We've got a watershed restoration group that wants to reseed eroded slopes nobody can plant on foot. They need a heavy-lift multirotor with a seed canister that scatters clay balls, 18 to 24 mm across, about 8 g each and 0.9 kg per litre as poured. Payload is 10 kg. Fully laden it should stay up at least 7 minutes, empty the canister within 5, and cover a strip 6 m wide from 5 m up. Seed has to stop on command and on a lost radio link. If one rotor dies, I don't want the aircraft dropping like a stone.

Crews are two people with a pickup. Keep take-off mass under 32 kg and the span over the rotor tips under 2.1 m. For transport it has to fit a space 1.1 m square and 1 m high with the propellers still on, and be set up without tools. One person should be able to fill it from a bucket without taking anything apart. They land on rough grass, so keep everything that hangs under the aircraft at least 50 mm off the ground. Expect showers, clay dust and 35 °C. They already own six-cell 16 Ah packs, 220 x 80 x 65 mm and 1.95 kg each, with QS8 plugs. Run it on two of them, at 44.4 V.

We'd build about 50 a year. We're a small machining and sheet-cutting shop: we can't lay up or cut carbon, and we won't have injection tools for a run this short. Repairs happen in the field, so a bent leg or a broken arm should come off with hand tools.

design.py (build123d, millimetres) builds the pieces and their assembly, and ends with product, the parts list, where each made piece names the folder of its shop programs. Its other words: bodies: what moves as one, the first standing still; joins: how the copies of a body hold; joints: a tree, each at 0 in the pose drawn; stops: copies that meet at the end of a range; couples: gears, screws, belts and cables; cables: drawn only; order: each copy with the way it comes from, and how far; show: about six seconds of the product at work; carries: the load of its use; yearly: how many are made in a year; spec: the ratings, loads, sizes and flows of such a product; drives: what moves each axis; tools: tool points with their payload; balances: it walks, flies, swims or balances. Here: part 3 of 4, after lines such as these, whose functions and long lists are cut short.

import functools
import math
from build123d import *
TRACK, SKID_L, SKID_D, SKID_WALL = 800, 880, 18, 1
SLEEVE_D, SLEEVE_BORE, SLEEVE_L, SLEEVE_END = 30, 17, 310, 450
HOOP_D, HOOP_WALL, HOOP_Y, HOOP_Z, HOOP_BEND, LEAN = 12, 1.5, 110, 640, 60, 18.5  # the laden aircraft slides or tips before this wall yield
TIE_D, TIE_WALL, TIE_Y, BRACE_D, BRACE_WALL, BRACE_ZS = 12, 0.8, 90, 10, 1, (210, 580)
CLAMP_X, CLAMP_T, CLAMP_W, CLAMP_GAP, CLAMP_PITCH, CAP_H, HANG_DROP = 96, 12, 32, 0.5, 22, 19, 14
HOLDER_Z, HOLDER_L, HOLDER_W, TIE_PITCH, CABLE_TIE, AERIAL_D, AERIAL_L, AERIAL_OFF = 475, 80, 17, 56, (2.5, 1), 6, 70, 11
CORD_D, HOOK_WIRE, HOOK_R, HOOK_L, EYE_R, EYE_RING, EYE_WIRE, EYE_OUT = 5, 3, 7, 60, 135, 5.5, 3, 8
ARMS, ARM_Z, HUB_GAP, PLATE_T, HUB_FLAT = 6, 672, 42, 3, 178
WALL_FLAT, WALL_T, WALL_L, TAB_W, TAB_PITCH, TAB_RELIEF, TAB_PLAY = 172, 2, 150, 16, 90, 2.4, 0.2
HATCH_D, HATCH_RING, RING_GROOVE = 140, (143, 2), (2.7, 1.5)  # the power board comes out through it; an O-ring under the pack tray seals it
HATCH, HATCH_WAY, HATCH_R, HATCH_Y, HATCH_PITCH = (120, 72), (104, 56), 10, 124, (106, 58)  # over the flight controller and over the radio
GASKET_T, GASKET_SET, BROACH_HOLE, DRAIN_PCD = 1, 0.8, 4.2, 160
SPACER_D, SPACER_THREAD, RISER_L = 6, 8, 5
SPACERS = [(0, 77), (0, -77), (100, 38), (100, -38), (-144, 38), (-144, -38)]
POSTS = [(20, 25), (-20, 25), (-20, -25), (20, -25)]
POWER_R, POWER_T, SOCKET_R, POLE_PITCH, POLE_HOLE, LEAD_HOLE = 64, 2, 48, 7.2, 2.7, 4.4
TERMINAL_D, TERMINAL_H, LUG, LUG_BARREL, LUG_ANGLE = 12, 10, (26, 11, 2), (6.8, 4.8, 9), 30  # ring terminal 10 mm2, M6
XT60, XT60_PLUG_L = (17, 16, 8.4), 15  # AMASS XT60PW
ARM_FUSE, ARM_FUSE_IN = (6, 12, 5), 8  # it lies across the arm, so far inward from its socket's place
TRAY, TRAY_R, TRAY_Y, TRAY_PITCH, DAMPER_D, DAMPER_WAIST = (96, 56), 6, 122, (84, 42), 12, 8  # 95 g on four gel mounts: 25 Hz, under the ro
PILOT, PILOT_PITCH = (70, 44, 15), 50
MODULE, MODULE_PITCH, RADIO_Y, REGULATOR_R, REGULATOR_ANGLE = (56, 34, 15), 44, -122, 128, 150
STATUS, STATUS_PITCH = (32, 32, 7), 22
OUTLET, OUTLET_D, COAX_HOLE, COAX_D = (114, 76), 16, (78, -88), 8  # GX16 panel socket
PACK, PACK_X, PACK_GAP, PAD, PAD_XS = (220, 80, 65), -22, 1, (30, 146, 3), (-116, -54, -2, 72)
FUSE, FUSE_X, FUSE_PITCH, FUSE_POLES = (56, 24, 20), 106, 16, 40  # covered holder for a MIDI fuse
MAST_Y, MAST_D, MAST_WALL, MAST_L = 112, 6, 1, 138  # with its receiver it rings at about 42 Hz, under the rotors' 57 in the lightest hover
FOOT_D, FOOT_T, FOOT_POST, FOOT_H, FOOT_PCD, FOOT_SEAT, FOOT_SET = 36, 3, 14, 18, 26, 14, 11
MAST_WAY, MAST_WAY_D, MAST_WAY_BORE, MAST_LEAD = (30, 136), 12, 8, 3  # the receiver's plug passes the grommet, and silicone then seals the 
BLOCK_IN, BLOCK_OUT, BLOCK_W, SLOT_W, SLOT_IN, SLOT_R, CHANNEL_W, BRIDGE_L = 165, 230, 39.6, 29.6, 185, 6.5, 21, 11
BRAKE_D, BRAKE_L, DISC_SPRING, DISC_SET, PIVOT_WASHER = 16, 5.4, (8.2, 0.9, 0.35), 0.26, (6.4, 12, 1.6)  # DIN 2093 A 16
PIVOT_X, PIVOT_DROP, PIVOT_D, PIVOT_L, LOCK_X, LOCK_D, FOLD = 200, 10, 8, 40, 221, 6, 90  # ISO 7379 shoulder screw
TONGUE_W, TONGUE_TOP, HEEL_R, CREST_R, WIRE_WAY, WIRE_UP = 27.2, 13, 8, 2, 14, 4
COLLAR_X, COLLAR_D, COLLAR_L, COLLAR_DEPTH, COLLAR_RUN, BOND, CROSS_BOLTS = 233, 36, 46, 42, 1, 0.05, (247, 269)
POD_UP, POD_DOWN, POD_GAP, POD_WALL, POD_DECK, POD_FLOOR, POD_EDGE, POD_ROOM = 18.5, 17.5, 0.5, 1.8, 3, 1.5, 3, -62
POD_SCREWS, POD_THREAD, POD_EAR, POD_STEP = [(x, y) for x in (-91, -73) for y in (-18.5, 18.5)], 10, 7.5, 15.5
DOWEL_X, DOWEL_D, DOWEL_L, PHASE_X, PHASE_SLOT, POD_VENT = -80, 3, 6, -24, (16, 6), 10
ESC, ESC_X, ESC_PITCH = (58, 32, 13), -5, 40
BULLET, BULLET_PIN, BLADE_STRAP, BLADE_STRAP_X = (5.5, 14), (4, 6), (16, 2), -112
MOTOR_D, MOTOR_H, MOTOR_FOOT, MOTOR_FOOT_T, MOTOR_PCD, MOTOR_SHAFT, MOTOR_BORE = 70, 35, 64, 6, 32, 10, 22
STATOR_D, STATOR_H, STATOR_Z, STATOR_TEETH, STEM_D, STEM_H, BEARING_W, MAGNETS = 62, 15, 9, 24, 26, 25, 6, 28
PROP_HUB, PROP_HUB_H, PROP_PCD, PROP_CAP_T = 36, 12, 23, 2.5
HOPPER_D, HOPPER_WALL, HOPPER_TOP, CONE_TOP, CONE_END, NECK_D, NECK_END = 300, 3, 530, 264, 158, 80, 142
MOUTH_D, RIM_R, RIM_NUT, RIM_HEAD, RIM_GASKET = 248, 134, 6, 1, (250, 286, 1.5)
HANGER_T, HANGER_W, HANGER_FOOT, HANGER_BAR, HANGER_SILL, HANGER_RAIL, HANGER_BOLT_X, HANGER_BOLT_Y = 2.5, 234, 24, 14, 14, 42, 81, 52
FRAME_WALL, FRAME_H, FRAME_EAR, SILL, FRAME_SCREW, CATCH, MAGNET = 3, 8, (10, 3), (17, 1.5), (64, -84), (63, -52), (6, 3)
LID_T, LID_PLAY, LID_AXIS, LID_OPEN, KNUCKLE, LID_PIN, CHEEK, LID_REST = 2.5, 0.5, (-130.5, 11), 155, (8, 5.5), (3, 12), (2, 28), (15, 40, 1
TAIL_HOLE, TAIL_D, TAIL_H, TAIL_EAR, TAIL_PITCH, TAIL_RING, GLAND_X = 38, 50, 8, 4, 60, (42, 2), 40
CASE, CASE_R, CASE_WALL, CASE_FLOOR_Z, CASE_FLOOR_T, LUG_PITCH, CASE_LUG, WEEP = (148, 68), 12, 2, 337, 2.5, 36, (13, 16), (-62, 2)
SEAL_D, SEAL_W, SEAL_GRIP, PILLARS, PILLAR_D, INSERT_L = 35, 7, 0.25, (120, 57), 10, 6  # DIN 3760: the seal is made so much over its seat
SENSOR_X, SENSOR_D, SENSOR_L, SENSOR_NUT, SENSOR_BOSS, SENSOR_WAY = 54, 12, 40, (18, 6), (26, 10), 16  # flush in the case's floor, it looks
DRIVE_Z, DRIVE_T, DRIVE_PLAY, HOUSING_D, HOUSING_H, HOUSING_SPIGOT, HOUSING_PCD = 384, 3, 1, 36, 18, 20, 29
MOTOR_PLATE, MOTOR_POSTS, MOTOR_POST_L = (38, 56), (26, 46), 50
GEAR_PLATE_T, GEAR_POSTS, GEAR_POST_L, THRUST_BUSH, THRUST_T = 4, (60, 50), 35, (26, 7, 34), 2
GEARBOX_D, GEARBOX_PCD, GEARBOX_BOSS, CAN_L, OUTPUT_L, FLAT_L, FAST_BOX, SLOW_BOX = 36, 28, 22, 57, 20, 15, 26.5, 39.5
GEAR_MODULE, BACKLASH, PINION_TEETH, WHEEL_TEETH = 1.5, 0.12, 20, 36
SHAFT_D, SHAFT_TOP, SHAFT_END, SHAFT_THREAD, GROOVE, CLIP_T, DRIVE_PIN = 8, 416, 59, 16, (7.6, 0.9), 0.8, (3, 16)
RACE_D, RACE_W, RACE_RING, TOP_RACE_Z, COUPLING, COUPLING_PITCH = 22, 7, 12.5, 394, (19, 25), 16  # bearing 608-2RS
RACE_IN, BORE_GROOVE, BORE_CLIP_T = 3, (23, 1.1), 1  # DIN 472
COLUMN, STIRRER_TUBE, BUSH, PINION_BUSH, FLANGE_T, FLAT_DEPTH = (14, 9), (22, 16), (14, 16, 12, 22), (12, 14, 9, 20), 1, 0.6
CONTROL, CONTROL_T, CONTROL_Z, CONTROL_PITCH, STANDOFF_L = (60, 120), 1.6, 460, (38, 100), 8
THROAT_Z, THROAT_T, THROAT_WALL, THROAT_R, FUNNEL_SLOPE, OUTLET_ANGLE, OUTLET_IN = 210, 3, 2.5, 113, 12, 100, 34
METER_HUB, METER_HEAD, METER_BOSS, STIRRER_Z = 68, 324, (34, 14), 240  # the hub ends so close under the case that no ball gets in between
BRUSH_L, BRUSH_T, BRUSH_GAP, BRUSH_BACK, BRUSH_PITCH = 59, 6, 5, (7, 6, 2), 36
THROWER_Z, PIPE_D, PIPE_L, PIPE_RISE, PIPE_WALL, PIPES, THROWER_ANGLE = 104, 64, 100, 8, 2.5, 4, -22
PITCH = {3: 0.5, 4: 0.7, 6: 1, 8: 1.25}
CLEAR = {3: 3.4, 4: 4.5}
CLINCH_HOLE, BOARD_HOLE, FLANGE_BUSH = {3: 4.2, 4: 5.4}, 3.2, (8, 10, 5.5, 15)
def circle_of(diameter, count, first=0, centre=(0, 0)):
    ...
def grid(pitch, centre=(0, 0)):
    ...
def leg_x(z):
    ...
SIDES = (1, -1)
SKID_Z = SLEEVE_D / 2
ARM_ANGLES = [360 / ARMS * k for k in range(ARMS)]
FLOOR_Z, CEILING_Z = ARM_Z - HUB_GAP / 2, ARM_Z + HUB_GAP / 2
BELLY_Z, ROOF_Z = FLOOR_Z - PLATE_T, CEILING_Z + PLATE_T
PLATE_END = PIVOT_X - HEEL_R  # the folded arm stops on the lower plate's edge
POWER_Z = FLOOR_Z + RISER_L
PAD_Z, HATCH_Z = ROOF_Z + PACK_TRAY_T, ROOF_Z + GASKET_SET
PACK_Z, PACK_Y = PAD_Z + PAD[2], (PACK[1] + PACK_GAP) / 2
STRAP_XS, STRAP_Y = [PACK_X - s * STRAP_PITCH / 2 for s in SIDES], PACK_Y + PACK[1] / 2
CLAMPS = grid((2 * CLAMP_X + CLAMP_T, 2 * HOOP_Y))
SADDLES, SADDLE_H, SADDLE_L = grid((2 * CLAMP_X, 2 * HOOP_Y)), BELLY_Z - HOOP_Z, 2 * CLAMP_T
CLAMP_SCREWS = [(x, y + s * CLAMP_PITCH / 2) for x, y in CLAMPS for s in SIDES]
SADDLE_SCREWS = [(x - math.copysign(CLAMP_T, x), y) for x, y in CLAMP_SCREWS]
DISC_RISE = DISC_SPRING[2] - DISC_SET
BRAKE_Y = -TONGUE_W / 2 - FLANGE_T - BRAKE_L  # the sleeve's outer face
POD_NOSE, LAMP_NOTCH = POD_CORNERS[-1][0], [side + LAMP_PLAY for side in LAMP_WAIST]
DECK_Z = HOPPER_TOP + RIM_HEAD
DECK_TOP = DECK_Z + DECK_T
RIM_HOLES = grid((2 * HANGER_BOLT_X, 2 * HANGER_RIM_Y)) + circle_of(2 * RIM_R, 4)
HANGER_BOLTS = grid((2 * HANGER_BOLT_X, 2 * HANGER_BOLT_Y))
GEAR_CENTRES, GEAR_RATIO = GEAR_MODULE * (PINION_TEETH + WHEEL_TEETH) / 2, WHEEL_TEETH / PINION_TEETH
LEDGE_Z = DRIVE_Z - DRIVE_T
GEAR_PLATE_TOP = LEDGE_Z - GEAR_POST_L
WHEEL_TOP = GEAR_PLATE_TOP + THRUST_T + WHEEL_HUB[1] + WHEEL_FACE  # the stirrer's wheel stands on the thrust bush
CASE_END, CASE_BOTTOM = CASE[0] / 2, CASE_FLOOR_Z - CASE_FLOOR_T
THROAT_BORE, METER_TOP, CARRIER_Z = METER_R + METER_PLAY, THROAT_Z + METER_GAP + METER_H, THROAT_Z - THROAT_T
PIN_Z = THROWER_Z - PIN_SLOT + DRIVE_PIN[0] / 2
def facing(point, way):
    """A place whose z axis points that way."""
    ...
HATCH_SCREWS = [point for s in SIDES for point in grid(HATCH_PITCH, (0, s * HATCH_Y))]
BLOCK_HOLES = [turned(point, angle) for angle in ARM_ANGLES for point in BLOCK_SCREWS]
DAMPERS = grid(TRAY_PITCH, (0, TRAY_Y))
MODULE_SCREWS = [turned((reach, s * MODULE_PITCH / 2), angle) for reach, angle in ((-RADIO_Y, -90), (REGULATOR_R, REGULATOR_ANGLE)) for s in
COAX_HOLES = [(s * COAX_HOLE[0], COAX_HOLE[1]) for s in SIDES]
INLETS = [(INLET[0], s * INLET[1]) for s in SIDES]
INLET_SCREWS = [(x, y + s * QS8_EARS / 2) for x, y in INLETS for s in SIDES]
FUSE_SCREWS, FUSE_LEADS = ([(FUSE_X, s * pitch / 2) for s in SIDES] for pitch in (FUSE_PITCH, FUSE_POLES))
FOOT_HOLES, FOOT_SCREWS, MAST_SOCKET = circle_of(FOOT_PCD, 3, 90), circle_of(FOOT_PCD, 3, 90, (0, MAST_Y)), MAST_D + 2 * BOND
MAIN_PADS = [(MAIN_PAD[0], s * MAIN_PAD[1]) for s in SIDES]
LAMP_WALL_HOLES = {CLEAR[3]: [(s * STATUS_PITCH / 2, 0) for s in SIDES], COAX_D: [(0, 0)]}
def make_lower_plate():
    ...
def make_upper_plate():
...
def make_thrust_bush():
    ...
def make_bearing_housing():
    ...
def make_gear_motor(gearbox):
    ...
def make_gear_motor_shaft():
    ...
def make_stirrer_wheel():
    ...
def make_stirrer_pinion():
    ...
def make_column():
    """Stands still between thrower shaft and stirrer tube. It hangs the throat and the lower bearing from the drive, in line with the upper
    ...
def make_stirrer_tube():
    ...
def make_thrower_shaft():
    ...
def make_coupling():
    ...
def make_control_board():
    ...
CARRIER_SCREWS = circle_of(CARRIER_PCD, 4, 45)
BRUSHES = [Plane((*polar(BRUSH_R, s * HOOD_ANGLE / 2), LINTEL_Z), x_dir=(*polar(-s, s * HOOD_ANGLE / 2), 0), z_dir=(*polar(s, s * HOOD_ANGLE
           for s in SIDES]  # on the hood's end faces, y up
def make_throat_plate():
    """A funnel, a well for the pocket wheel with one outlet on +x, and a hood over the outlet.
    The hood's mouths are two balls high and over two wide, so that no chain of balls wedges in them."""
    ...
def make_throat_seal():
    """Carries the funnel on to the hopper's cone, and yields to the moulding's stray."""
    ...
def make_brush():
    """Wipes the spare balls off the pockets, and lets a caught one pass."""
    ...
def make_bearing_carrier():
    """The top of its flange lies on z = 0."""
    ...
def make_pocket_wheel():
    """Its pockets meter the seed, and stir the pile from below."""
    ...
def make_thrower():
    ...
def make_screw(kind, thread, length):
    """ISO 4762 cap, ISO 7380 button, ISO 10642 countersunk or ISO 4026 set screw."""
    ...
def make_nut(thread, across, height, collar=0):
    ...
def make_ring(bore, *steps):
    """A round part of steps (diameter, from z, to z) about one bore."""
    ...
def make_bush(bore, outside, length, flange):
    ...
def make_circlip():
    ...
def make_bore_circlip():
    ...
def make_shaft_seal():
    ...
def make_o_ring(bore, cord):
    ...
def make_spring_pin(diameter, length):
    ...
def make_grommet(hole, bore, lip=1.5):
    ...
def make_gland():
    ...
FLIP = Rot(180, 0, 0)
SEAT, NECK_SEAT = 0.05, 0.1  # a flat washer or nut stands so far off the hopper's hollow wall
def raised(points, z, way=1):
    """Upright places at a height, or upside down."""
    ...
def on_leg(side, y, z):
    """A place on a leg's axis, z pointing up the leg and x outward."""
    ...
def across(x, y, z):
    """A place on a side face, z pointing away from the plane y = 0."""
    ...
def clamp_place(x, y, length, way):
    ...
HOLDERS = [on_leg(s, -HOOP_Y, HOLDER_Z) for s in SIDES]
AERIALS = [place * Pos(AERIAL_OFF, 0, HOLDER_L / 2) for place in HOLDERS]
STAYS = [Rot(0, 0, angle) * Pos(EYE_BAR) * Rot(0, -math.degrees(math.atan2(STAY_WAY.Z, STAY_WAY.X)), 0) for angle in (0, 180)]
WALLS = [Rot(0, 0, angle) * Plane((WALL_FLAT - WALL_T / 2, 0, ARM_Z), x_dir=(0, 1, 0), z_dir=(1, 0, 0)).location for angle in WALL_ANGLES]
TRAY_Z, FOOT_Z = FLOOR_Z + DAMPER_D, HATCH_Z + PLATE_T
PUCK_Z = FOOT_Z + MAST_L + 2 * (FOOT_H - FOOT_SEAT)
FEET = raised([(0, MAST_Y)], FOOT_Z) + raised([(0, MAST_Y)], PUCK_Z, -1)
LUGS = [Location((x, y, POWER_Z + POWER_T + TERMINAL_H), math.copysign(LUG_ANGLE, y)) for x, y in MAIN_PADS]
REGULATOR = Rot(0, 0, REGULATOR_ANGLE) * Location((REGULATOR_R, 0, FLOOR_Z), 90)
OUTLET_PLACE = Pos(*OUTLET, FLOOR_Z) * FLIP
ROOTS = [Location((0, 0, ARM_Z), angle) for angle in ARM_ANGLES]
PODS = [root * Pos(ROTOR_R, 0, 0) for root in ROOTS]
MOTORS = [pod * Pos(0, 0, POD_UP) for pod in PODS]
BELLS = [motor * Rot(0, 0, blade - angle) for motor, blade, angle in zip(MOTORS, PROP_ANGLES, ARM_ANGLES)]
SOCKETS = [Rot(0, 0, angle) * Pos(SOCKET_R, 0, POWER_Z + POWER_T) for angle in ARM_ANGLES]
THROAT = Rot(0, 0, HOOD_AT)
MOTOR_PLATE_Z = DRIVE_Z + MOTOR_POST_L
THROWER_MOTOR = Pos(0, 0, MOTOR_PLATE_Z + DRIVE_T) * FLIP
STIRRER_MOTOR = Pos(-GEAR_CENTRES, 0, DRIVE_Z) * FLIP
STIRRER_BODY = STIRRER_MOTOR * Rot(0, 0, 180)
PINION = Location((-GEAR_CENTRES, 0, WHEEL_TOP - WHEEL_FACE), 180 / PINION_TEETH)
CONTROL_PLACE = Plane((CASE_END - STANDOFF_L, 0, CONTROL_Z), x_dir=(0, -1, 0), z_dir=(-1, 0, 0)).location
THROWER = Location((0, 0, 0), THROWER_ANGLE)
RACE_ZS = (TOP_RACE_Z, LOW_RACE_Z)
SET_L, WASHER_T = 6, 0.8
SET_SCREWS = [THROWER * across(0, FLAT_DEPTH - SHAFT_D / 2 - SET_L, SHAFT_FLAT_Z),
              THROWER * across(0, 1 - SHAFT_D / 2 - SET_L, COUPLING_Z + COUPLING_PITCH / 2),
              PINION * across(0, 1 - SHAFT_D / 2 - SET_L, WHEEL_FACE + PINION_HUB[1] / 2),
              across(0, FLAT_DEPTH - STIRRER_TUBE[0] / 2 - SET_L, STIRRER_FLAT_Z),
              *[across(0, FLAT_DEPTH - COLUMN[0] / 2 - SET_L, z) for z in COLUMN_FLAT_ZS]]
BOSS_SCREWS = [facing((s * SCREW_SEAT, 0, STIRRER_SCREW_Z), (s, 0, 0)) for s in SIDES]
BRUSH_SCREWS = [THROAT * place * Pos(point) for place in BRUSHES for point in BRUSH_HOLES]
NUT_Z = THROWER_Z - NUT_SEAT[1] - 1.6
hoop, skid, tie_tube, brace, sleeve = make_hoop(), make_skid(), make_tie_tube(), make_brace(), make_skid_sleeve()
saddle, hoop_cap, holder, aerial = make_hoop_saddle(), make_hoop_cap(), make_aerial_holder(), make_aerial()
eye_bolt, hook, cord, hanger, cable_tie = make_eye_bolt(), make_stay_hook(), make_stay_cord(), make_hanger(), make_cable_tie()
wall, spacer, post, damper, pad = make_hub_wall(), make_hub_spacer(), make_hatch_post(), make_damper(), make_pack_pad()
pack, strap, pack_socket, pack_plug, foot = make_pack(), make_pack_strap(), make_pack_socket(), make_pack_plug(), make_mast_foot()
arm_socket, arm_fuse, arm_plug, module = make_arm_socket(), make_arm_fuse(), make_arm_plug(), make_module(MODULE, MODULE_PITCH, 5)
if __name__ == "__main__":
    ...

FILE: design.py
    block, fitting, arm_tube, pivot_screw, lock_pin = make_hinge_block(), make_root_fitting(), make_arm_tube(), make_pivot_screw(), make_lock_pin()
    mount, belly, lamp, controller = make_motor_mount(), make_pod_belly(), make_arm_lamp(), make_speed_controller()
    base, stator, motor_bearing, bell = make_motor_base(), make_motor_stator(), make_motor_bearing(), make_motor_bell()
    right, left, propeller_cap, motor_shaft = make_propeller(), make_left_propeller(), make_propeller_cap(), make_gear_motor_shaft()
    button = {size: make_screw("ISO7380", *size) for size in ((3, 5), (3, 6), (3, 8), (3, 10), (3, 12), (3, 16), (4, 8), (4, 10), (4, 12), (4, 16), (6, 8))}
    cap = {size: make_screw("ISO4762", *size) for size in ((3, 8), (3, 16), (3, 20), (3, 50), (4, 8), (4, 12), (4, 25), (4, 45))}
    set_screw, mast_screw, sunk_screw = make_screw("ISO4026", 4, SET_L), make_screw("ISO4026", 3, 4), make_screw("ISO10642", 3, 10)
    nut = {3: make_nut(3, 5.5, 2.4, 1.6), 4: make_nut(4, 7, 3.2, 1.8), 6: make_nut(6, 10, 5.2, 1.8), 8: make_nut(8, 13, 6.8, 2.4)}
    washer, dowel, circlip, grommet = make_ring(4.3, (9, 0, WASHER_T)), make_ring(0, (DOWEL_D, 0, DOWEL_L)), make_circlip(), make_grommet(COAX_D, 5)
    pivot_bush, tube_bush, riser, standoff = make_bush(*FLANGE_BUSH), make_bush(*BUSH), make_ring(3.2, (6, 0, RISER_L)), make_ring(3, (6, 0, STANDOFF_L))
    rivet_nut = make_ring(4, (9, 0, RIM_HEAD), (RIM_NUT, -8.7, 0))  # knurled, with a collar folded behind the wall
    clinch_nut, small_clinch_nut = make_ring(4, (7.9, 0, 2), (CLINCH_HOLE[4], -0.9, 0)), make_ring(3, (6.3, 0, 1.5), (CLINCH_HOLE[3], -0.9, 0))
    small_insert, large_insert = make_ring(3, (4, -INSERT_L, 0)), make_ring(4, (5, -INSERT_L - 2, 0))
    broaching_nut, motor_post, magnet = make_ring(3, (5.6, 0, 1.5), (BROACH_HOLE, -1.5, 0)), make_ring(3, (6, 0, MOTOR_POST_L)), make_ring(0, (MAGNET[0], 0, MAGNET[1]))
    gasket, terminal, lug, brush, lid_pin = make_hatch_gasket(), make_main_terminal(), make_main_lug(), make_brush(), make_spring_pin(*LID_PIN)
    friction_sleeve, disc_spring, pivot_washer = make_friction_sleeve(), make_disc_spring(), make_ring(PIVOT_WASHER[0], (PIVOT_WASHER[1], 0, PIVOT_WASHER[2]))
    crush_sleeve, lead_guard, controller_plug, blade_strap = make_crush_sleeve(), make_lead_guard(), make_controller_plug(), make_blade_strap()
    lead_bush, phase_bush, gear_post = make_lead_bush(), make_phase_bush(), make_ring(3, (6, 0, GEAR_POST_L))
    inner_ring, outer_ring = make_ring(SHAFT_D, (RACE_RING, 0, RACE_W)), make_ring(RACE_RING, (RACE_D, 0, RACE_W))
    assembly = Compound(children=[
        *[Pos(0, s * HOOP_Y, HOOP_Z) * Rot(0, 0, 90 + 90 * s) * hoop for s in SIDES],  # Hoop
        *[Location((s * TRACK / 2, SKID_L / 2, SKID_Z), (90, 0, 0)) * skid for s in SIDES],  # Skid
        *[across(0, -s * TIE_Y, SKID_Z) * tie_tube for s in SIDES],  # Tie tube
        *[on_leg(s, 0, z) * Rot(0, 0, 90) * FLIP * brace for z in BRACE_ZS for s in SIDES],  # Brace
        *[across(x, y, SKID_Z) * FLIP * sleeve for x, y in grid((TRACK, 2 * SLEEVE_END))],  # Skid sleeve
        *[place * holder for place in HOLDERS],  # Aerial holder
        *[place * Pos(0, 0, s * TIE_PITCH / 2) * cable_tie for place in HOLDERS for s in SIDES],  # Cable tie
        *[place * aerial for place in AERIALS],  # Aerial
        *[clamp_place(x, y, SADDLE_L, 1) * saddle for x, y in SADDLES],  # Hoop saddle
        *[place * button[4, 10] for place in raised(SADDLE_SCREWS, FLOOR_Z)],  # Saddle screw
        *[clamp_place(x, y, CLAMP_T, -1) * hoop_cap for x, y in CLAMPS],  # Hoop cap
        *[place * cap[4, 25] for place in raised(CLAMP_SCREWS, HOOP_Z - CAP_H, -1)],  # Hoop screw

        Pos(0, 0, BELLY_Z) * make_lower_plate(),  # Lower plate-1
        Pos(0, 0, CEILING_Z) * make_upper_plate(),  # Upper plate-1
        WALLS[0] * make_lamp_wall(),  # Lamp wall-1
        *[place * wall for place in WALLS[1:]],  # Hub wall
        WALLS[0] * Pos(0, 0, WALL_T) * make_module(STATUS, STATUS_PITCH),  # Status lamp-1
        *[WALLS[0] * place * button[3, 6] for place in raised(LAMP_WALL_HOLES[CLEAR[3]], 0, -1)],  # Status lamp screw
        *[root * block for root in ROOTS],  # Hinge block
        *[place * button[4, 12] for place in raised(BLOCK_HOLES, BELLY_Z, -1)],  # Lower block screw
        *[place * button[4, 12] for place in raised(BLOCK_HOLES, ROOF_Z)],  # Upper block screw
        *[place * spacer for place in raised(SPACERS, FLOOR_Z)],  # Hub spacer
        *[place * button[3, 10] for place in raised(SPACERS, BELLY_Z, -1)],  # Lower spacer screw
        *[place * sunk_screw for place in raised(SPACERS + POSTS, PAD_Z)],  # Upper spacer screw
        *[place * riser for place in raised(POSTS, FLOOR_Z)],  # Board riser
        Pos(0, 0, POWER_Z) * make_power_board(),  # Power board-1
        *[place * arm_socket for place in SOCKETS],  # Arm socket
        *[place * Pos(-ARM_FUSE_IN, 0, 0) * arm_fuse for place in SOCKETS],  # Arm fuse
        *[place * terminal for place in raised(MAIN_PADS, POWER_Z + POWER_T)],  # Main terminal
        *[place * lug for place in LUGS],  # Main lug
        *[place * Pos(0, 0, LUG[2]) * button[6, 8] for place in LUGS],  # Lug screw
        *[place * Pos(XT60[0] - 3, 0, 0) * arm_plug for place in SOCKETS],  # Arm plug
        *[place * post for place in raised(POSTS, POWER_Z + POWER_T)],  # Hatch post
        *[place * button[3, 16] for place in raised(POSTS, BELLY_Z, -1)],  # Post screw
        Pos(0, 0, ROOF_Z) * make_pack_tray(),  # Pack tray-1
        Pos(0, 0, ROOF_Z + RING_GROOVE[1] / 2) * make_o_ring(*HATCH_RING),  # Tray ring-1
        *[Pos(0, s * HATCH_Y, ROOF_Z) * gasket for s in SIDES],  # Hatch gasket
        Pos(0, HATCH_Y, HATCH_Z) * make_mast_hatch(),  # Mast hatch-1
        Pos(0, -HATCH_Y, HATCH_Z) * make_hatch(),  # Hatch-1
        *[place * broaching_nut for place in raised(HATCH_SCREWS, CEILING_Z, -1)],  # Hatch nut
        *[place * button[3, 10] for place in raised(HATCH_SCREWS, FOOT_Z)],  # Hatch screw
        *[place * damper for place in raised(DAMPERS, FLOOR_Z)],  # Damper
        *[place * button[3, 6] for place in raised(DAMPERS, BELLY_Z, -1)],  # Damper screw
        Pos(0, TRAY_Y, TRAY_Z) * make_pilot_tray(),  # Pilot tray-1
        *[place * button[3, 5] for place in raised(DAMPERS, TRAY_Z + WALL_T)],  # Tray screw
        Pos(0, TRAY_Y, TRAY_Z + WALL_T) * make_module(PILOT, PILOT_PITCH),  # Flight controller-1
        *[Pos(s * PILOT_PITCH / 2, TRAY_Y, TRAY_Z) * FLIP * button[3, 6] for s in SIDES],  # Pilot screw
        Pos(0, RADIO_Y, FLOOR_Z) * module,  # Radio-1
        REGULATOR * module,  # Regulator-1
        *[place * button[3, 8] for place in raised(MODULE_SCREWS, BELLY_Z, -1)],  # Module screw
        OUTLET_PLACE * make_outlet(),  # Spreader socket-1
        OUTLET_PLACE * Pos(0, 0, PLATE_T) * make_nut(OUTLET_D, 18, 2),  # Spreader socket nut-1
        OUTLET_PLACE * make_outlet_plug(),  # Spreader plug-1
        *[place * grommet for place in raised(COAX_HOLES, BELLY_Z)],  # Aerial grommet
        *[place * pack_socket for place in raised(INLETS, ROOF_Z)],  # Pack socket
        *[place * pack_plug for place in raised(INLETS, ROOF_Z + 4)],  # Pack plug
        *[place * button[3, 12] for place in raised(INLET_SCREWS, ROOF_Z + 4) + raised(FOOT_SCREWS, FOOT_Z + FOOT_T)],  # Roof screw
        *[place * nut[3] for place in raised(INLET_SCREWS, CEILING_Z, -1) + raised(FOOT_SCREWS, HATCH_Z, -1)],  # Roof nut
        Location((FUSE_X, 0, ROOF_Z), 90) * make_module(FUSE, FUSE_PITCH),  # Main fuse-1
        *[place * button[3, 8] for place in raised(FUSE_SCREWS, CEILING_Z, -1)],  # Fuse screw
        *[Pos(x, 0, PAD_Z) * pad for x in PAD_XS],  # Pack pad
        *[Pos(PACK_X, s * PACK_Y, PACK_Z) * pack for s in SIDES],  # Battery pack
        *[Pos(x, 0, PAD_Z) * strap for x in STRAP_XS],  # Pack strap
        *[place * foot for place in FEET],  # Mast foot
        *[place * across(0, -MAST_D / 2 - 4, FOOT_SET) * mast_screw for place in FEET],  # Mast screw
        Pos(0, MAST_Y, FOOT_Z + FOOT_H - FOOT_SEAT) * make_mast(),  # Mast-1
        Pos(*MAST_WAY, HATCH_Z) * make_grommet(MAST_WAY_D, MAST_WAY_BORE, 1),  # Mast grommet-1
        Pos(0, MAST_Y, PUCK_Z) * make_satellite_receiver(),  # Satellite receiver-1
        *[place * button[3, 8] for place in raised(circle_of(FOOT_PCD, 3, -90, (0, MAST_Y)), PUCK_Z - FOOT_T, -1)],  # Receiver screw

        *[root * fitting for root in ROOTS],  # Root fitting
        *[root * across(PIVOT_X, s * TONGUE_W / 2, -PIVOT_DROP) * pivot_bush for root in ROOTS for s in SIDES],  # Pivot bush
        *[root * across(PIVOT_X, BRAKE_Y + BRAKE_L, -PIVOT_DROP) * friction_sleeve for root in ROOTS],  # Friction sleeve
        *[root * across(PIVOT_X, BRAKE_Y - k * DISC_SPRING[1], -PIVOT_DROP) * disc_spring for root in ROOTS for k in range(2)],  # Disc spring
        *[root * across(PIVOT_X, BRAKE_Y - 2 * DISC_SPRING[1] - DISC_RISE, -PIVOT_DROP) * pivot_screw for root in ROOTS],  # Pivot screw
        *[root * across(PIVOT_X, BLOCK_W / 2, -PIVOT_DROP) * pivot_washer for root in ROOTS],  # Pivot washer
        *[root * across(PIVOT_X, BLOCK_W / 2 + PIVOT_WASHER[2], -PIVOT_DROP) * nut[6] for root in ROOTS],  # Pivot nut
        *[root * across(LOCK_X, -BLOCK_W / 2, -PIVOT_DROP) * lock_pin for root in ROOTS],  # Lock pin
        *[root * facing((PLATE_END, 0, WIRE_UP), (-1, 0, 0)) * lead_bush for root in ROOTS],  # Lead bush
        *[root * arm_tube for root in ROOTS],  # Arm tube
        *[root * lead_guard for root in ROOTS],  # Lead guard
        *[root * across(x, COLLAR_D / 2, 0) * FLIP * crush_sleeve for root in ROOTS for x in CROSS_BOLTS],  # Crush sleeve
        *[pod * facing((BLADE_STRAP_X, 0, 0), (1, 0, 0)) * blade_strap for pod in PODS],  # Blade strap

        *[root * across(x, s * COLLAR_D / 2, 0) * washer for root in ROOTS for s in SIDES for x in CROSS_BOLTS],  # Cross washer
        *[root * across(x, -COLLAR_D / 2 - WASHER_T, 0) * cap[4, 45] for root in ROOTS for x in CROSS_BOLTS],  # Cross bolt
        *[root * across(x, COLLAR_D / 2 + WASHER_T, 0) * nut[4] for root in ROOTS for x in CROSS_BOLTS],  # Cross nut
        *[pod * mount for pod in PODS],  # Motor mount
        *[pod * Pos(DOWEL_X, 0, POD_UP - DOWEL_L) * dowel for pod in PODS],  # Mount dowel
        *[pod * Pos(PHASE_X, 0, POD_UP - POD_DECK) * phase_bush for pod in PODS],  # Phase bush
        *[pod * FLIP * belly for pod in PODS],  # Pod belly
        *[pod * place * cap[3, 16] for pod in PODS for place in raised(POD_SCREWS, -POD_EAR, -1)],  # Pod screw
        *[pod * Pos(POD_NOSE, 0, 0) * lamp for pod in PODS],  # Arm lamp
        *[pod * Pos(ESC_X, 0, POD_FLOOR - POD_DOWN) * controller for pod in PODS],  # Speed controller
        *[pod * facing((ESC_X - ESC[0] / 2, s * POLE_PITCH / 2, POD_FLOOR - POD_DOWN + ESC[2] / 2), (-1, 0, 0)) * controller_plug for pod in PODS for s in SIDES],  # Controller plug
        *[pod * place * button[3, 6] for pod in PODS for place in raised(ESC_SCREWS, -POD_DOWN, -1)],  # Controller screw
        *[motor * base for motor in MOTORS],  # Motor base
        *[motor * stator for motor in MOTORS],  # Motor stator
        *[motor * Pos(0, 0, z) * motor_bearing for motor in MOTORS for z in (3, STEM_H - BEARING_W)],  # Motor bearing
        *[motor * place * cap[4, 8] for motor in MOTORS for place in raised(MOTOR_SCREWS, -POD_DECK, -1)],  # Motor screw
        *[place * bell for place in BELLS],  # Motor bell
        *[place * Pos(0, 0, MOTOR_H) * right for place in BELLS[::2]],  # Right propeller
        *[place * Pos(0, 0, MOTOR_H) * left for place in BELLS[1::2]],  # Left propeller
        *[place * Pos(0, 0, MOTOR_H + PROP_HUB_H) * propeller_cap for place in BELLS],  # Propeller cap
        *[place * spot * cap[3, 20] for place in BELLS for spot in raised(PROP_SCREWS, MOTOR_H + PROP_HUB_H + PROP_CAP_T)],  # Propeller screw

        Pos(0, 0, 0) * make_hopper(),  # Hopper-1
        *[place * rivet_nut for place in raised(RIM_HOLES, HOPPER_TOP)],  # Rim nut
        Pos(0, 0, HOPPER_TOP) * make_rim_gasket(),  # Rim gasket-1
        *[place * washer for place in BLANKS],  # Hopper washer
        *[place * Pos(0, 0, WASHER_T) * button[4, 10] for place in BLANKS],  # Hopper screw
        *[place * Pos(0, 0, -HOPPER_WALL - seat) * FLIP * nut[4] for place, seat in zip(BLANKS, (SEAT, NECK_SEAT))],  # Hopper nut
        *[place * eye_bolt for place in EYES],  # Eye bolt
        *[place * Pos(0, 0, -HOPPER_WALL - SEAT) * FLIP * washer for place in EYES],  # Eye washer
        *[place * Pos(0, 0, -HOPPER_WALL - SEAT - WASHER_T) * FLIP * nut[4] for place in EYES],  # Eye nut
        *[place * hook for place in STAYS],  # Stay hook
        *[place * cord for place in STAYS],  # Stay cord
        Pos(0, 0, DECK_Z) * make_deck(),  # Deck-1
        *[Rot(0, 0, angle) * Pos(CLAMP_X, 0, DECK_TOP) * hanger for angle in (0, 180)],  # Hanger
        *[place * button[4, 10] for place in raised(HANGER_BOLTS, DECK_TOP + HANGER_T)],  # Hanger bolt
        *[place * nut[4] for place in raised(HANGER_BOLTS, DECK_Z, -1)],  # Hanger nut
        *[place * button[4, 16] for place in raised(RIM_HOLES[:4], DECK_TOP + HANGER_T)],  # Rim screw
        *[place * button[4, 12] for place in raised(RIM_HOLES[4:], DECK_TOP)],  # Deck screw
        *[facing((x, y, HOOP_Z - HANG_DROP), (-x, 0, 0)) * cap[4, 12] for x, y in grid((2 * (CLAMP_X - HANGER_T), 2 * HOOP_Y))],  # Hanging screw
        Pos(0, 0, DECK_TOP) * make_filler_frame(),  # Filler frame-1
        *[place * clinch_nut for place in raised(FRAME_SCREWS, DECK_Z, -1)],  # Lid nut
        *[place * button[4, 8] for place in raised(FRAME_SCREWS, DECK_TOP + FRAME_EAR[1])],  # Frame screw
        Pos(0, 0, DECK_TOP) * make_filler_lid(),  # Filler lid-1
        *[facing((s * (FRAME_X + KNUCKLE[1]), LID_AXIS[0], DECK_TOP + LID_AXIS[1]), (s, 0, 0)) * lid_pin for s in SIDES],  # Lid pin
        *[place * magnet for way in (-1, 1) for place in raised(CATCHES, DECK_TOP + FRAME_H, way)],  # Lid magnet
        Pos(0, 0, DECK_TOP + RING_GROOVE[1] / 2) * make_o_ring(*TAIL_RING),  # Tail ring-1
        Pos(0, 0, DECK_TOP) * make_tail_cap(),  # Tail cap-1
        *[place * small_clinch_nut for place in raised(TAIL_SCREWS, DECK_Z, -1)],  # Tail nut
        *[place * button[3, 8] for place in raised(TAIL_SCREWS, DECK_TOP + TAIL_EAR)],  # Tail screw
        Pos(GLAND_X, 0, DECK_TOP) * make_gland(),  # Gland-1
        Pos(GLAND_X, 0, DECK_Z) * FLIP * make_nut(12, 18, 6),  # Gland nut-1

        Pos(0, 0, 0) * make_drive_case(),  # Drive case-1
        *[place * large_insert for place in raised(CASE_SCREWS, DECK_Z)],  # Lug insert
        *[place * button[4, 12] for place in raised(CASE_SCREWS, DECK_TOP + HANGER_T)],  # Case screw
        Pos(0, 0, CASE_BOTTOM - SEAL_W) * make_shaft_seal(),  # Shaft seal-1
        Pos(SENSOR_X, 0, CASE_BOTTOM) * make_level_sensor(),  # Level sensor-1
        *[Pos(SENSOR_X, 0, CASE_BOTTOM + z) * make_nut(SENSOR_D, *SENSOR_NUT) for z in (0, SENSOR_BOSS[1])],  # Sensor nut
        Pos(0, 0, LEDGE_Z) * make_drive_plate(),  # Drive plate-1
        *[place * cap[3, 50] for place in raised(PILLAR_SCREWS, CASE_BOTTOM, -1)],  # Pillar screw
        Pos(0, 0, DRIVE_Z) * make_bearing_housing(),  # Bearing housing-1
        *[place * sunk_screw for place in raised(HOUSING_SCREWS, LEDGE_Z, -1)],  # Housing screw
        *[place * motor_post for place in raised(grid(MOTOR_POSTS), DRIVE_Z)],  # Motor post
        Pos(0, 0, MOTOR_PLATE_Z) * make_motor_plate(),  # Motor plate-1
        *[place * button[3, 8] for place in raised(grid(MOTOR_POSTS), LEDGE_Z, -1) + raised(grid(MOTOR_POSTS), MOTOR_PLATE_Z + DRIVE_T)],  # Motor post screw
        *[place * button[3, 8] for place in raised(GEARBOX_SCREWS, MOTOR_PLATE_Z, -1)],  # Thrower motor screw
        THROWER_MOTOR * make_gear_motor(FAST_BOX),  # Thrower motor-1
        THROWER * THROWER_MOTOR * motor_shaft,  # Thrower motor shaft-1
        THROWER * Pos(0, 0, COUPLING_Z) * make_coupling(),  # Coupling-1
        THROWER * make_thrower_shaft(),  # Thrower shaft-1
        *[Pos(0, 0, z) * inner_ring for z in RACE_ZS],  # Inner ring
        *[Pos(0, 0, z) * outer_ring for z in RACE_ZS],  # Outer ring
        *[Pos(0, 0, z) * circlip for z in (TOP_RACE_Z - CLIP_T, TOP_RACE_Z + RACE_W)],  # Circlip
        *[place * set_screw for place in SET_SCREWS],  # Set screw
        STIRRER_BODY * make_gear_motor(SLOW_BOX),  # Stirrer motor-1
        STIRRER_MOTOR * Rot(0, 0, -180 / PINION_TEETH) * motor_shaft,  # Stirrer motor shaft-1
        *[place * button[3, 8] for place in raised(STIRRER_MOTOR_SCREWS, LEDGE_Z, -1)],  # Stirrer motor screw
        PINION * make_stirrer_pinion(),  # Stirrer pinion-1
        Pos(0, 0, 0) * make_column(),  # Column-1
        Location((0, 0, WHEEL_TOP), (0, 180, 0)) * make_stirrer_wheel(),  # Stirrer wheel-1
        Pos(0, 0, 0) * make_stirrer_tube(),  # Stirrer tube-1
        *[raised([(0, 0)], z, way)[0] * tube_bush for z, way in ((WHEEL_TOP, 1), (STIRRER_Z, -1))],  # Tube bush
        *[place * gear_post for place in raised(grid(GEAR_POSTS), GEAR_PLATE_TOP)],  # Gear post
        *[place * button[3, 8] for place in raised(grid(GEAR_POSTS), DRIVE_Z)],  # Gear post screw
        Pos(0, 0, GEAR_PLATE_TOP - GEAR_PLATE_T) * make_gear_plate(),  # Gear plate-1
        *[place * button[3, 10] for place in raised(grid(GEAR_POSTS), GEAR_PLATE_TOP - GEAR_PLATE_T, -1)],  # Gear plate screw
        Pos(0, 0, GEAR_PLATE_TOP) * make_thrust_bush(),  # Thrust bush-1
        Pos(-GEAR_CENTRES, 0, GEAR_PLATE_TOP) * make_bush(*PINION_BUSH),  # Pinion bush-1
        CONTROL_PLACE * make_control_board(),  # Control board-1
        *[CONTROL_PLACE * place * standoff for place in raised(grid(CONTROL_PITCH), 0, -1)],  # Standoff
        *[CONTROL_PLACE * place * button[3, 5] for place in raised(grid(CONTROL_PITCH), CONTROL_T)],  # Board screw
        *[CONTROL_PLACE * place * button[3, 6] for place in raised(grid(CONTROL_PITCH), -STANDOFF_L - CASE_WALL, -1)],  # Standoff screw
        Pos(0, 0, 0) * make_pocket_wheel(),  # Pocket wheel-1
        *[place * cap[3, 8] for place in BOSS_SCREWS],  # Boss screw
        THROAT * make_throat_plate(),  # Throat plate-1
        Pos(0, 0, 0) * make_throat_seal(),  # Throat seal-1
        *[THROAT * place * brush for place in BRUSHES],  # Brush
        *[place * small_insert for place in BRUSH_SCREWS],  # Brush insert
        *[place * Pos(0, 0, BRUSH_BACK[2]) * button[3, 8] for place in BRUSH_SCREWS],  # Brush screw
        Pos(0, 0, CARRIER_Z) * make_bearing_carrier(),  # Bearing carrier-1
        *[place * button[3, 10] for place in raised(CARRIER_SCREWS, THROAT_Z)],  # Carrier screw
        Pos(0, 0, RACE_ZS[1] - BORE_CLIP_T) * make_bore_circlip(),  # Bore circlip-1
        THROWER * Pos(0, 0, THROWER_Z) * make_thrower(),  # Thrower-1
        THROWER * across(0, DRIVE_PIN[1] / 2, PIN_Z) * make_spring_pin(*DRIVE_PIN),  # Drive pin-1
        Pos(0, 0, NUT_Z) * make_ring(8.4, (16, 0, 1.6)),  # Thrower washer-1
        Pos(0, 0, NUT_Z) * FLIP * nut[8],  # Thrower nut-1
    ])


# The product

def copies(name, *numbers):
    return [f"{name}-{n}" for n in numbers]


def every(name, count, first=1):
    return copies(name, *range(first, first + count))


def of_arm(k, name, count=1):
    return every(name, count, k * count + 1)


def spot(place, *point):
    return list((place * Pos(*point)).position)


def axis(place, *way):
    return list((place * Pos(*(way or (0, 0, 1)))).position - place.position)


def made(name, material, finish, **more):
    return {name: {"folder": name.lower().replace(" ", "_"), "material": material, "finish": finish, **more}}


def unit(name, material, finish, grams, **more):
    return {"bought": name, "material": material, "finish": finish, "grams": grams, **more}


def standard(name, *pieces, **more):
    return {piece: {"bought": name, **more} for piece in pieces}


def threads(points, d, start, end, pitch=None, male=False):
    return [{"male": male, "d": d, "pitch": pitch or PITCH[d], "from": [x, y, start], "to": [x, y, end]} for x, y in points]


def electronics(name, finish, grams, pitch):
    return unit(name, "aluminium and electronics", finish, grams, threads=threads([(s * pitch / 2, 0) for s in SIDES], 3, 0, 6))


ALLOY, SHEET, LAMINATE, BLACK, BARE = "aluminium 6061-T6", "aluminium 5052-H32", "phenolic laminate", "black anodised", "aluminium"
STEEL, PLATED = "structural steel S355", "zinc steel"
ROTOR_MOTOR = "brushless outrunner motor 6215, 170 KV, 12S, 25 A steady, 45 A peak, shaft 10"
THROWER_UNIT = "DC motor with 36 mm planetary gearbox and encoder, 24 V 1 A, 0.2 N m, 1100 rpm without load"
STIRRER_UNIT = "DC motor with 36 mm planetary gearbox and encoder, 24 V 1 A, 3 N m, 60 rpm without load"
STAY_UNIT = "elastic cord 5 mm with steel hook"
SOCKET_UNIT, DARK = "GX16 four-pole panel socket, 125 V 5 A", {"finish": "blackened steel"}
GEARBOX_THREADS = threads(GEARBOX_SCREWS, 3, 0, -7)

PIECES = {
    **made("Hoop", STEEL, PLATED), **made("Skid", STEEL, PLATED), **made("Tie tube", STEEL, PLATED), **made("Brace", STEEL, PLATED),
    **made("Aerial holder", "PA12", "black plastic"), **made("Hoop saddle", ALLOY, BLACK), **made("Hoop cap", ALLOY, BLACK),
    **made("Lower plate", LAMINATE, "black plastic"), **made("Upper plate", LAMINATE, "black plastic"), **made("Hatch", LAMINATE, "black plastic"),
    **made("Hub wall", LAMINATE, "black plastic"), **made("Lamp wall", LAMINATE, "black plastic"), **made("Pilot tray", LAMINATE, "black plastic"),
    **made("Mast hatch", LAMINATE, "black plastic"), **made("Hatch gasket", "rubber EPDM", "black rubber"), **made("Pack tray", "PA12", "black plastic"),
    **made("Hub spacer", ALLOY, BLACK), **made("Hatch post", ALLOY, BLACK), **made("Pack pad", "rubber EPDM", "black rubber"),
    **made("Mast", "aluminium 7075-T6", BLACK), **made("Mast foot", ALLOY, BLACK), **made("Power board", "FR4", "green plastic"),
    **made("Hinge block", ALLOY, BLACK), **made("Root fitting", ALLOY, BLACK), **made("Arm tube", "aluminium 7075-T6", BLACK),
    **made("Motor mount", ALLOY, BLACK), **made("Pod belly", ALLOY, BLACK), **made("Propeller cap", SHEET, BLACK),
    **made("Lead bush", "PA12", "black plastic"), **made("Phase bush", "PA12", "black plastic"), **made("Lead guard", "PA12", "black plastic"),
    **made("Friction sleeve", "stainless steel 303", "stainless steel"), **made("Crush sleeve", ALLOY, BLACK),
    **made("Hopper", "HDPE", "black plastic"), **made("Deck", SHEET, BLACK), **made("Hanger", SHEET, BLACK), **made("Rim gasket", "foam", "black foam"),
    **made("Filler frame", "PA12", "black plastic"), **made("Filler lid", "PA12", "black plastic"),
    **made("Tail cap", "PA12", "black plastic"), **made("Drive case", "PA12", "grey plastic"),
    **made("Drive plate", ALLOY, BARE), **made("Motor plate", ALLOY, BARE), **made("Bearing housing", ALLOY, BARE),
    **made("Gear plate", ALLOY, BARE), **made("Thrust bush", "acetal (POM)", "white plastic"), **made("Thrower shaft", "stainless steel 420", "stainless steel"),
    **made("Stirrer pinion", "brass C360", "brass"), **made("Stirrer wheel", ALLOY, BARE), **made("Column", ALLOY, BARE), **made("Stirrer tube", ALLOY, BARE),
    **made("Control board", "FR4", "green plastic"), **made("Pocket wheel", "PA12", "white plastic"),
    **made("Throat plate", "PA12", "grey plastic"), **made("Bearing carrier", ALLOY, BARE), **made("Thrower", "PA12", "black plastic"),

    "Skid sleeve": unit("ribbed foam grip tube 30 x 17 x 310", "foam", "#d8322e foam", 18),
    "Cable tie": unit("nylon cable tie 2.5 wide, drawn tight and trimmed", "PA6", "black plastic", 0.3, flexible=True),
    "Aerial": unit("sleeve dipole aerial 2.4 GHz, 6 x 70, with coaxial lead", "plastic and copper", "black plastic", 6),
    "Status lamp": electronics("status LED lamp module 5 V 0.5 W", "#d9dcd2 plastic", 12, STATUS_PITCH),
    "Flight controller": electronics("flight controller with inertial sensors and barometer, 5 V 4 W", "dark grey paint", 75, PILOT_PITCH),
    "Radio": electronics("control and telemetry radio receiver 2.4 GHz, 5 V 2 W", "dark grey paint", 40, MODULE_PITCH),
    "Regulator": electronics("step-down regulator 20-60 V to 5 V 5 A", BLACK, 45, MODULE_PITCH),
    "Speed controller": electronics("brushless speed controller 12S 60 A, potted, with bullet sockets and 5 V lamp output", BLACK, 55, ESC_PITCH),
    "Satellite receiver": unit("satellite receiver with compass, 5 V 0.5 W", "plastic and electronics", "white plastic", 35, threads=threads(circle_of(FOOT_PCD, 3, -90), 3, 0, 6)),
    "Level sensor": unit("diffuse photoelectric sensor M12 x 1, 5 V, range 80 mm, IP67", "plastic and electronics", "black plastic", 14,
                         threads=threads([(0, 0)], SENSOR_D, 0, SENSOR_L, 1, True)),
    "Arm lamp": unit("LED navigation lamp 5 V 1 W", "PC", "#cfeedd plastic", 6),
    "Damper": unit("silicone gel mount 12 x 12 M3, two tapped holes, 0.6 N/mm", "silicone", "black rubber", 1.6,
                   threads=threads([(0, 0)], 3, 0, 4) + threads([(0, 0)], 3, DAMPER_D, DAMPER_D - 4)),
    "Battery pack": unit("lithium polymer battery 6S 22.2 V 16 Ah 15C, with protection, thermistor and balance lead", "lithium polymer", "#6d7075 plastic", 1950),
    "Pack strap": unit("hook-and-loop battery strap 25 x 550", "fabric", "black fabric", 16, flexible=True),
    "Pack socket": unit("QS8 panel inlet with shrouded pins, 110 A steady, 300 A peak", "PA6 and copper", "black plastic", 30),
    "Pack plug": unit("QS8-S anti-spark battery plug with sunk sleeves, 110 A steady, 300 A peak", "PA6 and copper", "black plastic", 26),
    "Main fuse": unit("MIDI fuse 150 A 58 V in a covered holder, leads from below", "PA6-GF30 and copper", "black plastic", 45,
                      threads=threads([(s * FUSE_PITCH / 2, 0) for s in SIDES], 3, 0, 6)),
    "Main terminal": unit("solder-in screw terminal M6, 12 x 10, 250 A", "brass, tinned", "tin", 8, threads=threads([(0, 0)], 6, TERMINAL_H, 2)),
    "Main lug": unit("bare ring terminal 10 mm2, M6", "copper, tinned", "tin", 3.6),
    "Hatch nut": unit("knurled broaching nut M3 for laminate, hole 4.2", "stainless steel 303", "stainless steel", 0.3, threads=threads([(0, 0)], 3, 1.5, -1.5)),
    "Controller plug": unit("insulated bullet connector 4 mm, 70 A", "brass, gold plated, in a sleeve", "black plastic", 1.3),
    "Blade strap": unit("hook-and-loop tie 16 x 400", "fabric", "black fabric", 3, flexible=True),
    "Disc spring": unit("disc spring DIN 2093 A, 16 x 8.2 x 0.9, 1010 N, as set", "spring steel 51CrV4", "blackened spring steel", 1.05),
    "Brush": unit("strip brush in a flanged aluminium holder, nylon bristles 1.0, trim 41, cut to 59", "nylon bristles in aluminium", "black plastic", 16),
    "Throat seal": unit("EPDM sponge rubber lip seal 10 x 3, self-adhesive, cut to length", "foam", "black foam", 8),
    "Arm socket": unit("XT60PW board socket, 60 A", "PA6 and brass", "yellow plastic", 4),
    "Arm fuse": unit("surface-mount fuse 60 A, 75 V DC, fast", "ceramic and copper", "white plastic", 1),
    "Arm plug": unit("XT60 plug, 60 A", "PA6 and brass", "yellow plastic", 4),
    "Spreader socket": unit(SOCKET_UNIT, "zinc alloy, nickel plated", "nickel", 11.8, threads=threads([(0, 0)], OUTLET_D, 0, 11.5, 1, True)),
    "Spreader socket nut": unit("panel nut M16 x 1, 18 across flats", "brass, nickel plated", "nickel", 1.4, threads=threads([(0, 0)], OUTLET_D, 0, 2, 1)),
    "Spreader plug": unit("GX aviation plug GX16-4, 4 contacts, 7 mm cable, 200 V, 5 A", "zinc alloy, nickel plated", "nickel", 23.6, threads=threads([(0, 0)], OUTLET_D, 5.5, 11.5, 1)),
    "Aerial grommet": unit("rubber grommet for an 8 mm hole, 8 x 5, 3 mm panel", "rubber", "black rubber", 0.4),
    "Mast grommet": unit("rubber grommet 12 x 8 for a 3 mm panel", "rubber", "black rubber", 0.7),
    "Board riser": unit("aluminium round spacer M3 x 5, plain, outside 6", "aluminium", "plain aluminium", 0.27),
    "Standoff": unit("aluminium round spacer M3 x 8, threaded, outside 6", "aluminium", "plain aluminium", 0.48, threads=threads([(0, 0)], 3, 0, STANDOFF_L)),
    "Motor post": unit("aluminium round spacer M3 x 50, threaded, outside 6", "aluminium", "plain aluminium", 3, threads=threads([(0, 0)], 3, 0, MOTOR_POST_L)),
    "Gear post": unit("aluminium round spacer M3 x 35, threaded, outside 6", "aluminium", "plain aluminium", 2.1, threads=threads([(0, 0)], 3, 0, GEAR_POST_L)),
    "Pivot bush": unit("flanged nylon bush 8 x 10 x 5.5, flange 15, glass-filled, without lubricant", "PA6-GF30", "dark grey plastic", 0.37),  # fitted dry: its flange is the fold's brake
    "Pinion bush": unit("flanged plain bush 12 x 14 x 9, flange 20, plastic", "filled pa6 with solid lubricant", "dark grey plastic", 0.8),
    "Tube bush": unit("flanged plain bush 14 x 16 x 12, flange 22, plastic", "filled pa6 with solid lubricant", "dark grey plastic", 1.08),
    "Pivot screw": unit("ISO 7379 shoulder bolt, 8 mm by 40, M6, class 12.9", "alloy steel 12.9", "blackened steel", 23, threads=threads([(0, 0)], 6, -PIVOT_L, -PIVOT_L - 11, male=True)),
    "Lock pin": unit("ball lock pin 6 x 40, round handle, stainless, 16 kN double shear", "stainless steel 304", "stainless steel", 17),
    "Motor base": unit(ROTOR_MOTOR, "aluminium 7075", BLACK, 50, threads=threads(MOTOR_SCREWS, 4, 0, MOTOR_FOOT_T)),
    "Motor stator": unit(ROTOR_MOTOR, "copper on silicon steel", "copper", 165),
    "Motor bearing": unit(ROTOR_MOTOR, "bearing steel", "steel", 10),
    "Motor bell": unit(ROTOR_MOTOR, "aluminium and steel", BLACK, 110, threads=threads(PROP_SCREWS, 3, MOTOR_H, MOTOR_H - 6.5)),
    "Right propeller": unit("carbon propeller 22 x 7 inch, anticlockwise", "carbon fibre", "black plastic", 60),
    "Left propeller": unit("carbon propeller 22 x 7 inch, clockwise", "carbon fibre", "black plastic", 60),
    "Rim nut": unit("knurled blind rivet nut M4, flat head, sheet 0.5-3, steel, as set", "zinc steel", "zinc steel", 1.38, threads=threads([(0, 0)], 4, -4.2, -8.7)),
    "Eye bolt": unit("eye bolt M4 x 10, stainless", "stainless steel 304", "stainless steel", 4, threads=threads([(0, 0)], 4, 0, -10, male=True)),
    "Stay hook": unit(STAY_UNIT, "steel", "zinc steel", 8),
    "Stay cord": unit(STAY_UNIT, "rubber cord", "#cfdcc8 fabric", 5),
    "Shaft seal": unit("rotary shaft seal 22 x 35 x 7, type AS, nbr", "rubber", "black rubber", 10),
    "Thrower motor": unit(THROWER_UNIT, "steel and zinc", "steel", 349, threads=GEARBOX_THREADS),
    "Thrower motor shaft": unit(THROWER_UNIT, "steel C45", "steel", 11),
    "Stirrer motor": unit(STIRRER_UNIT, "steel and zinc", "steel", 409, threads=GEARBOX_THREADS),
    "Stirrer motor shaft": unit(STIRRER_UNIT, "steel C45", "steel", 11),
    "Coupling": unit("beam coupling 19 x 25, bores 8 and 8, 1 N m", "aluminium", BARE, 14,
                     threads=[{"male": False, "d": 4, "pitch": PITCH[4], "from": [0, -COUPLING[0] / 2, s * COUPLING_PITCH / 2], "to": [0, -SHAFT_D / 2, s * COUPLING_PITCH / 2]} for s in SIDES]),
    "Circlip": unit("shaft circlip DIN 471 8 x 0.8, groove 7.6 x 0.9", "spring steel", "blackened spring steel", 0.235, flexible=True),
    "Bore circlip": unit("bore circlip DIN 472 22 x 1, groove 23 x 1.1, stainless", "stainless spring steel 301", "stainless steel", 1, flexible=True),
    "Drive pin": unit("slotted spring pin ISO 8752 3 x 16, stainless", "stainless spring steel 301", "stainless steel", 0.53, flexible=True),
    "Lid pin": unit("slotted spring pin ISO 8752 3 x 12, stainless", "stainless spring steel 301", "stainless steel", 0.4, flexible=True),
    **standard("ORING {}x{}".format(*HATCH_RING), "Tray ring"), **standard("ORING {}x{}".format(*TAIL_RING), "Tail ring"),
    **standard("MAGNET {}x{}".format(*MAGNET), "Lid magnet"), **standard("ISO4035 M12x1", "Sensor nut"), **standard("ISO4026 M3x4", "Mast screw"),
    **standard("BEARING 608", "Inner ring", "Outer ring"), **standard("GLAND M12", "Gland"), **standard("ISO4035 M12x1.5", "Gland nut"),
    **standard("ISO7380 M3x5", "Tray screw", "Board screw"),
    **standard("ISO7380 M3x6", "Status lamp screw", "Damper screw", "Pilot screw", "Controller screw", "Standoff screw"),
    **standard("ISO7380 M3x8", "Module screw", "Receiver screw", "Stirrer motor screw", "Thrower motor screw", "Motor post screw"),
    **standard("ISO7380 M3x8", "Fuse screw", "Tail screw", "Gear post screw", "Brush screw"),
    **standard("ISO7380 M3x10", "Lower spacer screw", "Hatch screw", "Gear plate screw", "Carrier screw"),
    **standard("ISO7380 M3x12", "Roof screw"), **standard("ISO7380 M3x16", "Post screw"),
    **standard("ISO7380 M4x8", "Frame screw"), **standard("ISO7380 M6x8", "Lug screw"), **standard("ISO4762 M3x50", "Pillar screw"),
    **standard("ISO7380 M4x10", "Hopper screw", "Hanger bolt", "Saddle screw"),
    **standard("ISO7380 M4x12", "Deck screw", "Case screw"), **standard("ISO7380 M4x16", "Rim screw"),
    **standard("ISO7380 M4x12", "Lower block screw", "Upper block screw", **DARK),
    **standard("ISO4762 M3x8", "Boss screw"), **standard("ISO4762 M3x16", "Pod screw", **DARK),
    **standard("ISO4762 M3x20", "Propeller screw", **DARK), **standard("ISO4762 M4x8", "Motor screw"), **standard("ISO4762 M4x12", "Hanging screw"),
    **standard("ISO4762 M4x25", "Hoop screw", **DARK), **standard("ISO4762 M4x45", "Cross bolt", **DARK), **standard("ISO10642 M3x10", "Housing screw", "Upper spacer screw"),
    **standard("ISO4026 M4x6", "Set screw"), **standard("CLINCH M3", "Tail nut"), **standard("ISO2338 3x6", "Mount dowel"),
    **standard("ISO10511 M3", "Roof nut"), **standard("ISO10511 M4", "Cross nut", "Hanger nut", "Eye nut", "Hopper nut"),
    **standard("ISO7040 M6", "Pivot nut"), **standard("ISO7040 M8", "Thrower nut"),
    **standard("ISO7089 M4", "Hopper washer", "Eye washer", "Cross washer"), **standard("ISO7089 M6", "Pivot washer"), **standard("ISO7089 M8", "Thrower washer"),
    **standard("CLINCH M4", "Lid nut"), **standard("INSERT M3x6", "Brush insert"), **standard("INSERT M4x8", "Lug insert"),
}

ARM_PIECES = {"Root fitting": 1, "Pivot bush": 2, "Lead bush": 1, "Arm tube": 1, "Cross washer": 4, "Cross bolt": 2, "Cross nut": 2,
              "Lead guard": 1, "Crush sleeve": 2, "Blade strap": 1, "Controller plug": 2,
              "Motor mount": 1, "Mount dowel": 1, "Phase bush": 1, "Pod belly": 1, "Pod screw": 4,
              "Arm lamp": 1, "Speed controller": 1, "Controller screw": 2, "Motor base": 1, "Motor stator": 1, "Motor bearing": 2, "Motor screw": 4}
PROPELLERS = [f"{('Right', 'Left')[k % 2]} propeller-{k // 2 + 1}" for k in range(ARMS)]
NUMBERS = range(1, ARMS + 1)
BODIES = {
    "frame": ["Lower plate-1"],
    **{f"arm {k + 1}": [copy for name, count in ARM_PIECES.items() for copy in of_arm(k, name, count)] for k in range(ARMS)},
    **{f"rotor {k + 1}": [f"Motor bell-{k + 1}", PROPELLERS[k], f"Propeller cap-{k + 1}", *of_arm(k, "Propeller screw", 4)] for k in range(ARMS)},
    **{f"pin {n}": [f"Lock pin-{n}"] for n in NUMBERS},
    "thrower": ["Thrower motor shaft-1", "Coupling-1", "Thrower shaft-1", *every("Inner ring", 2), *every("Circlip", 2), *every("Set screw", 2),
                "Thrower-1", "Drive pin-1", "Thrower washer-1", "Thrower nut-1"],
    "pinion": ["Stirrer motor shaft-1", "Stirrer pinion-1", "Set screw-3"],
    "stirrer": ["Stirrer tube-1", "Stirrer wheel-1", "Set screw-4", *every("Tube bush", 2), "Pocket wheel-1", *every("Boss screw", 2)],
    "lid": ["Filler lid-1", *copies("Lid magnet", 3, 4)],
}


def joined(how, firsts, seconds):
    return [[first, second, how] for first in firsts for second in seconds]


# Screws without a nylon-insert nut go in with medium threadlocker; the pivot nuts, which set the disc springs, take it too.
JOINS = [
    *joined("weld", every("Skid", 2), every("Hoop", 2) + every("Tie tube", 2)), *joined("weld", every("Brace", 4), every("Hoop", 2)),
    *joined("press", copies("Skid sleeve", 1, 4), ["Skid-1"]), *joined("press", copies("Skid sleeve", 2, 3), ["Skid-2"]),
    *[[f"{half}-{n}", f"Hoop-{1 + (n > 2)}", "clamp"] for n in range(1, 5) for half in ("Hoop saddle", "Hoop cap")],
    *[[f"Cable tie-{n}", tied, "tie"] for n in range(1, 5) for tied in (f"Aerial holder-{(n + 1) // 2}", "Hoop-2")],
    *[[f"Aerial-{n}", f"Aerial holder-{n}", "glue"] for n in (1, 2)],
    *joined("solder", every("Arm socket", ARMS) + every("Arm fuse", ARMS) + every("Main terminal", 2), ["Power board-1"]),
    *[[f"Arm plug-{n}", f"Arm socket-{n}", "press"] for n in NUMBERS],  # plugged by hand, and held by its sprung pins
    *[[f"Pack plug-{n}", f"Pack socket-{n}", "press"] for n in (1, 2)],  # plugged by hand, and held by its sprung pins
    *joined("glue", every("Pack pad", len(PAD_XS)), ["Pack tray-1"]), *joined("press", every("Hatch nut", 8), ["Upper plate-1"]),
    *joined("tie", every("Pack strap", 2), every("Battery pack", 2)),  # drawn tight and shut by hook and loop
    *joined("glue", every("Mast foot", 2), ["Mast-1"]),
    *[join for k in range(ARMS) for join in (
        *joined("press", of_arm(k, "Pivot bush", 2), of_arm(k, "Root fitting")),
        *joined("glue", of_arm(k, "Arm tube") + of_arm(k, "Lead bush"), of_arm(k, "Root fitting")),
        *joined("glue", of_arm(k, "Lead guard"), of_arm(k, "Arm tube")), *joined("tie", of_arm(k, "Blade strap"), of_arm(k, "Arm tube")),
        *joined("press", of_arm(k, "Controller plug", 2), of_arm(k, "Speed controller")),  # plugged by hand, and held by its sprung pin
        *joined("clamp", of_arm(k, "Motor mount") + of_arm(k, "Pod belly"), of_arm(k, "Arm tube")),
        *joined("press", of_arm(k, "Mount dowel"), of_arm(k, "Motor mount")), *joined("glue", of_arm(k, "Phase bush"), of_arm(k, "Motor mount")))],
    *joined("crimp", every("Rim nut", 8), ["Hopper-1"]), *joined("press", every("Lid nut", 2) + every("Tail nut", 2), ["Deck-1"]),
    *joined("press", every("Lid pin", 2), ["Filler frame-1"]), *[[f"Lid magnet-{n}", ("Filler frame-1", "Filler lid-1")[n > 2], "glue"] for n in range(1, 5)],
    ["Throat seal-1", "Throat plate-1", "glue"], ["Shaft seal-1", "Drive case-1", "press"],
    *joined("press", every("Lug insert", 4), ["Drive case-1"]), *joined("press", every("Brush insert", 4), ["Throat plate-1"]),  # knurled, and melted in with an iron
    *[join for n in (1, 2) for join in ([f"Stay hook-{n}", f"Eye bolt-{n}", "linked"], [f"Stay cord-{n}", f"Brace-{n}", "tie"])],  # tied a fifth stretched
    *joined("press", ["Outer ring-1", "Column-1"], ["Bearing housing-1"]), ["Outer ring-2", "Bearing carrier-1", "press"],
    *joined("press", ["Thrust bush-1", "Pinion bush-1"], ["Gear plate-1"]), *joined("press", every("Tube bush", 2), ["Stirrer tube-1"]),
    *joined("press", ["Drive pin-1", "Inner ring-1"], ["Thrower shaft-1"]),  # circlips keep the upper ring; the lower one is free to slide
]

# The two arms that lie in the cage's plane come to rest on its middle braces; the others hang upright from the lower plate's edge.
BRACE_WAY = Vector(leg_x(BRACE_ZS[0]) - PIVOT_X, ARM_Z - PIVOT_DROP - BRACE_ZS[0])
SHORT_FOLD = math.degrees(math.atan2(BRACE_WAY.Y, BRACE_WAY.X) - math.asin((POD_DOWN - PIVOT_DROP + BRACE_D / 2 + CORD_D) / BRACE_WAY.length))
FOLDS = [FOLD if angle % 180 else SHORT_FOLD for angle in ARM_ANGLES]
PIN_OUT, PIN_FREE, PARKED = 50, 42, 50  # the propeller is turned so far from its arm before the arm folds


def hinge(name, on, at, moves=None, **more):
    return {"name": name, "type": "hinge", "on": on, "moves": moves or name, "at": at, "axis": [0, 0, 1], **more}
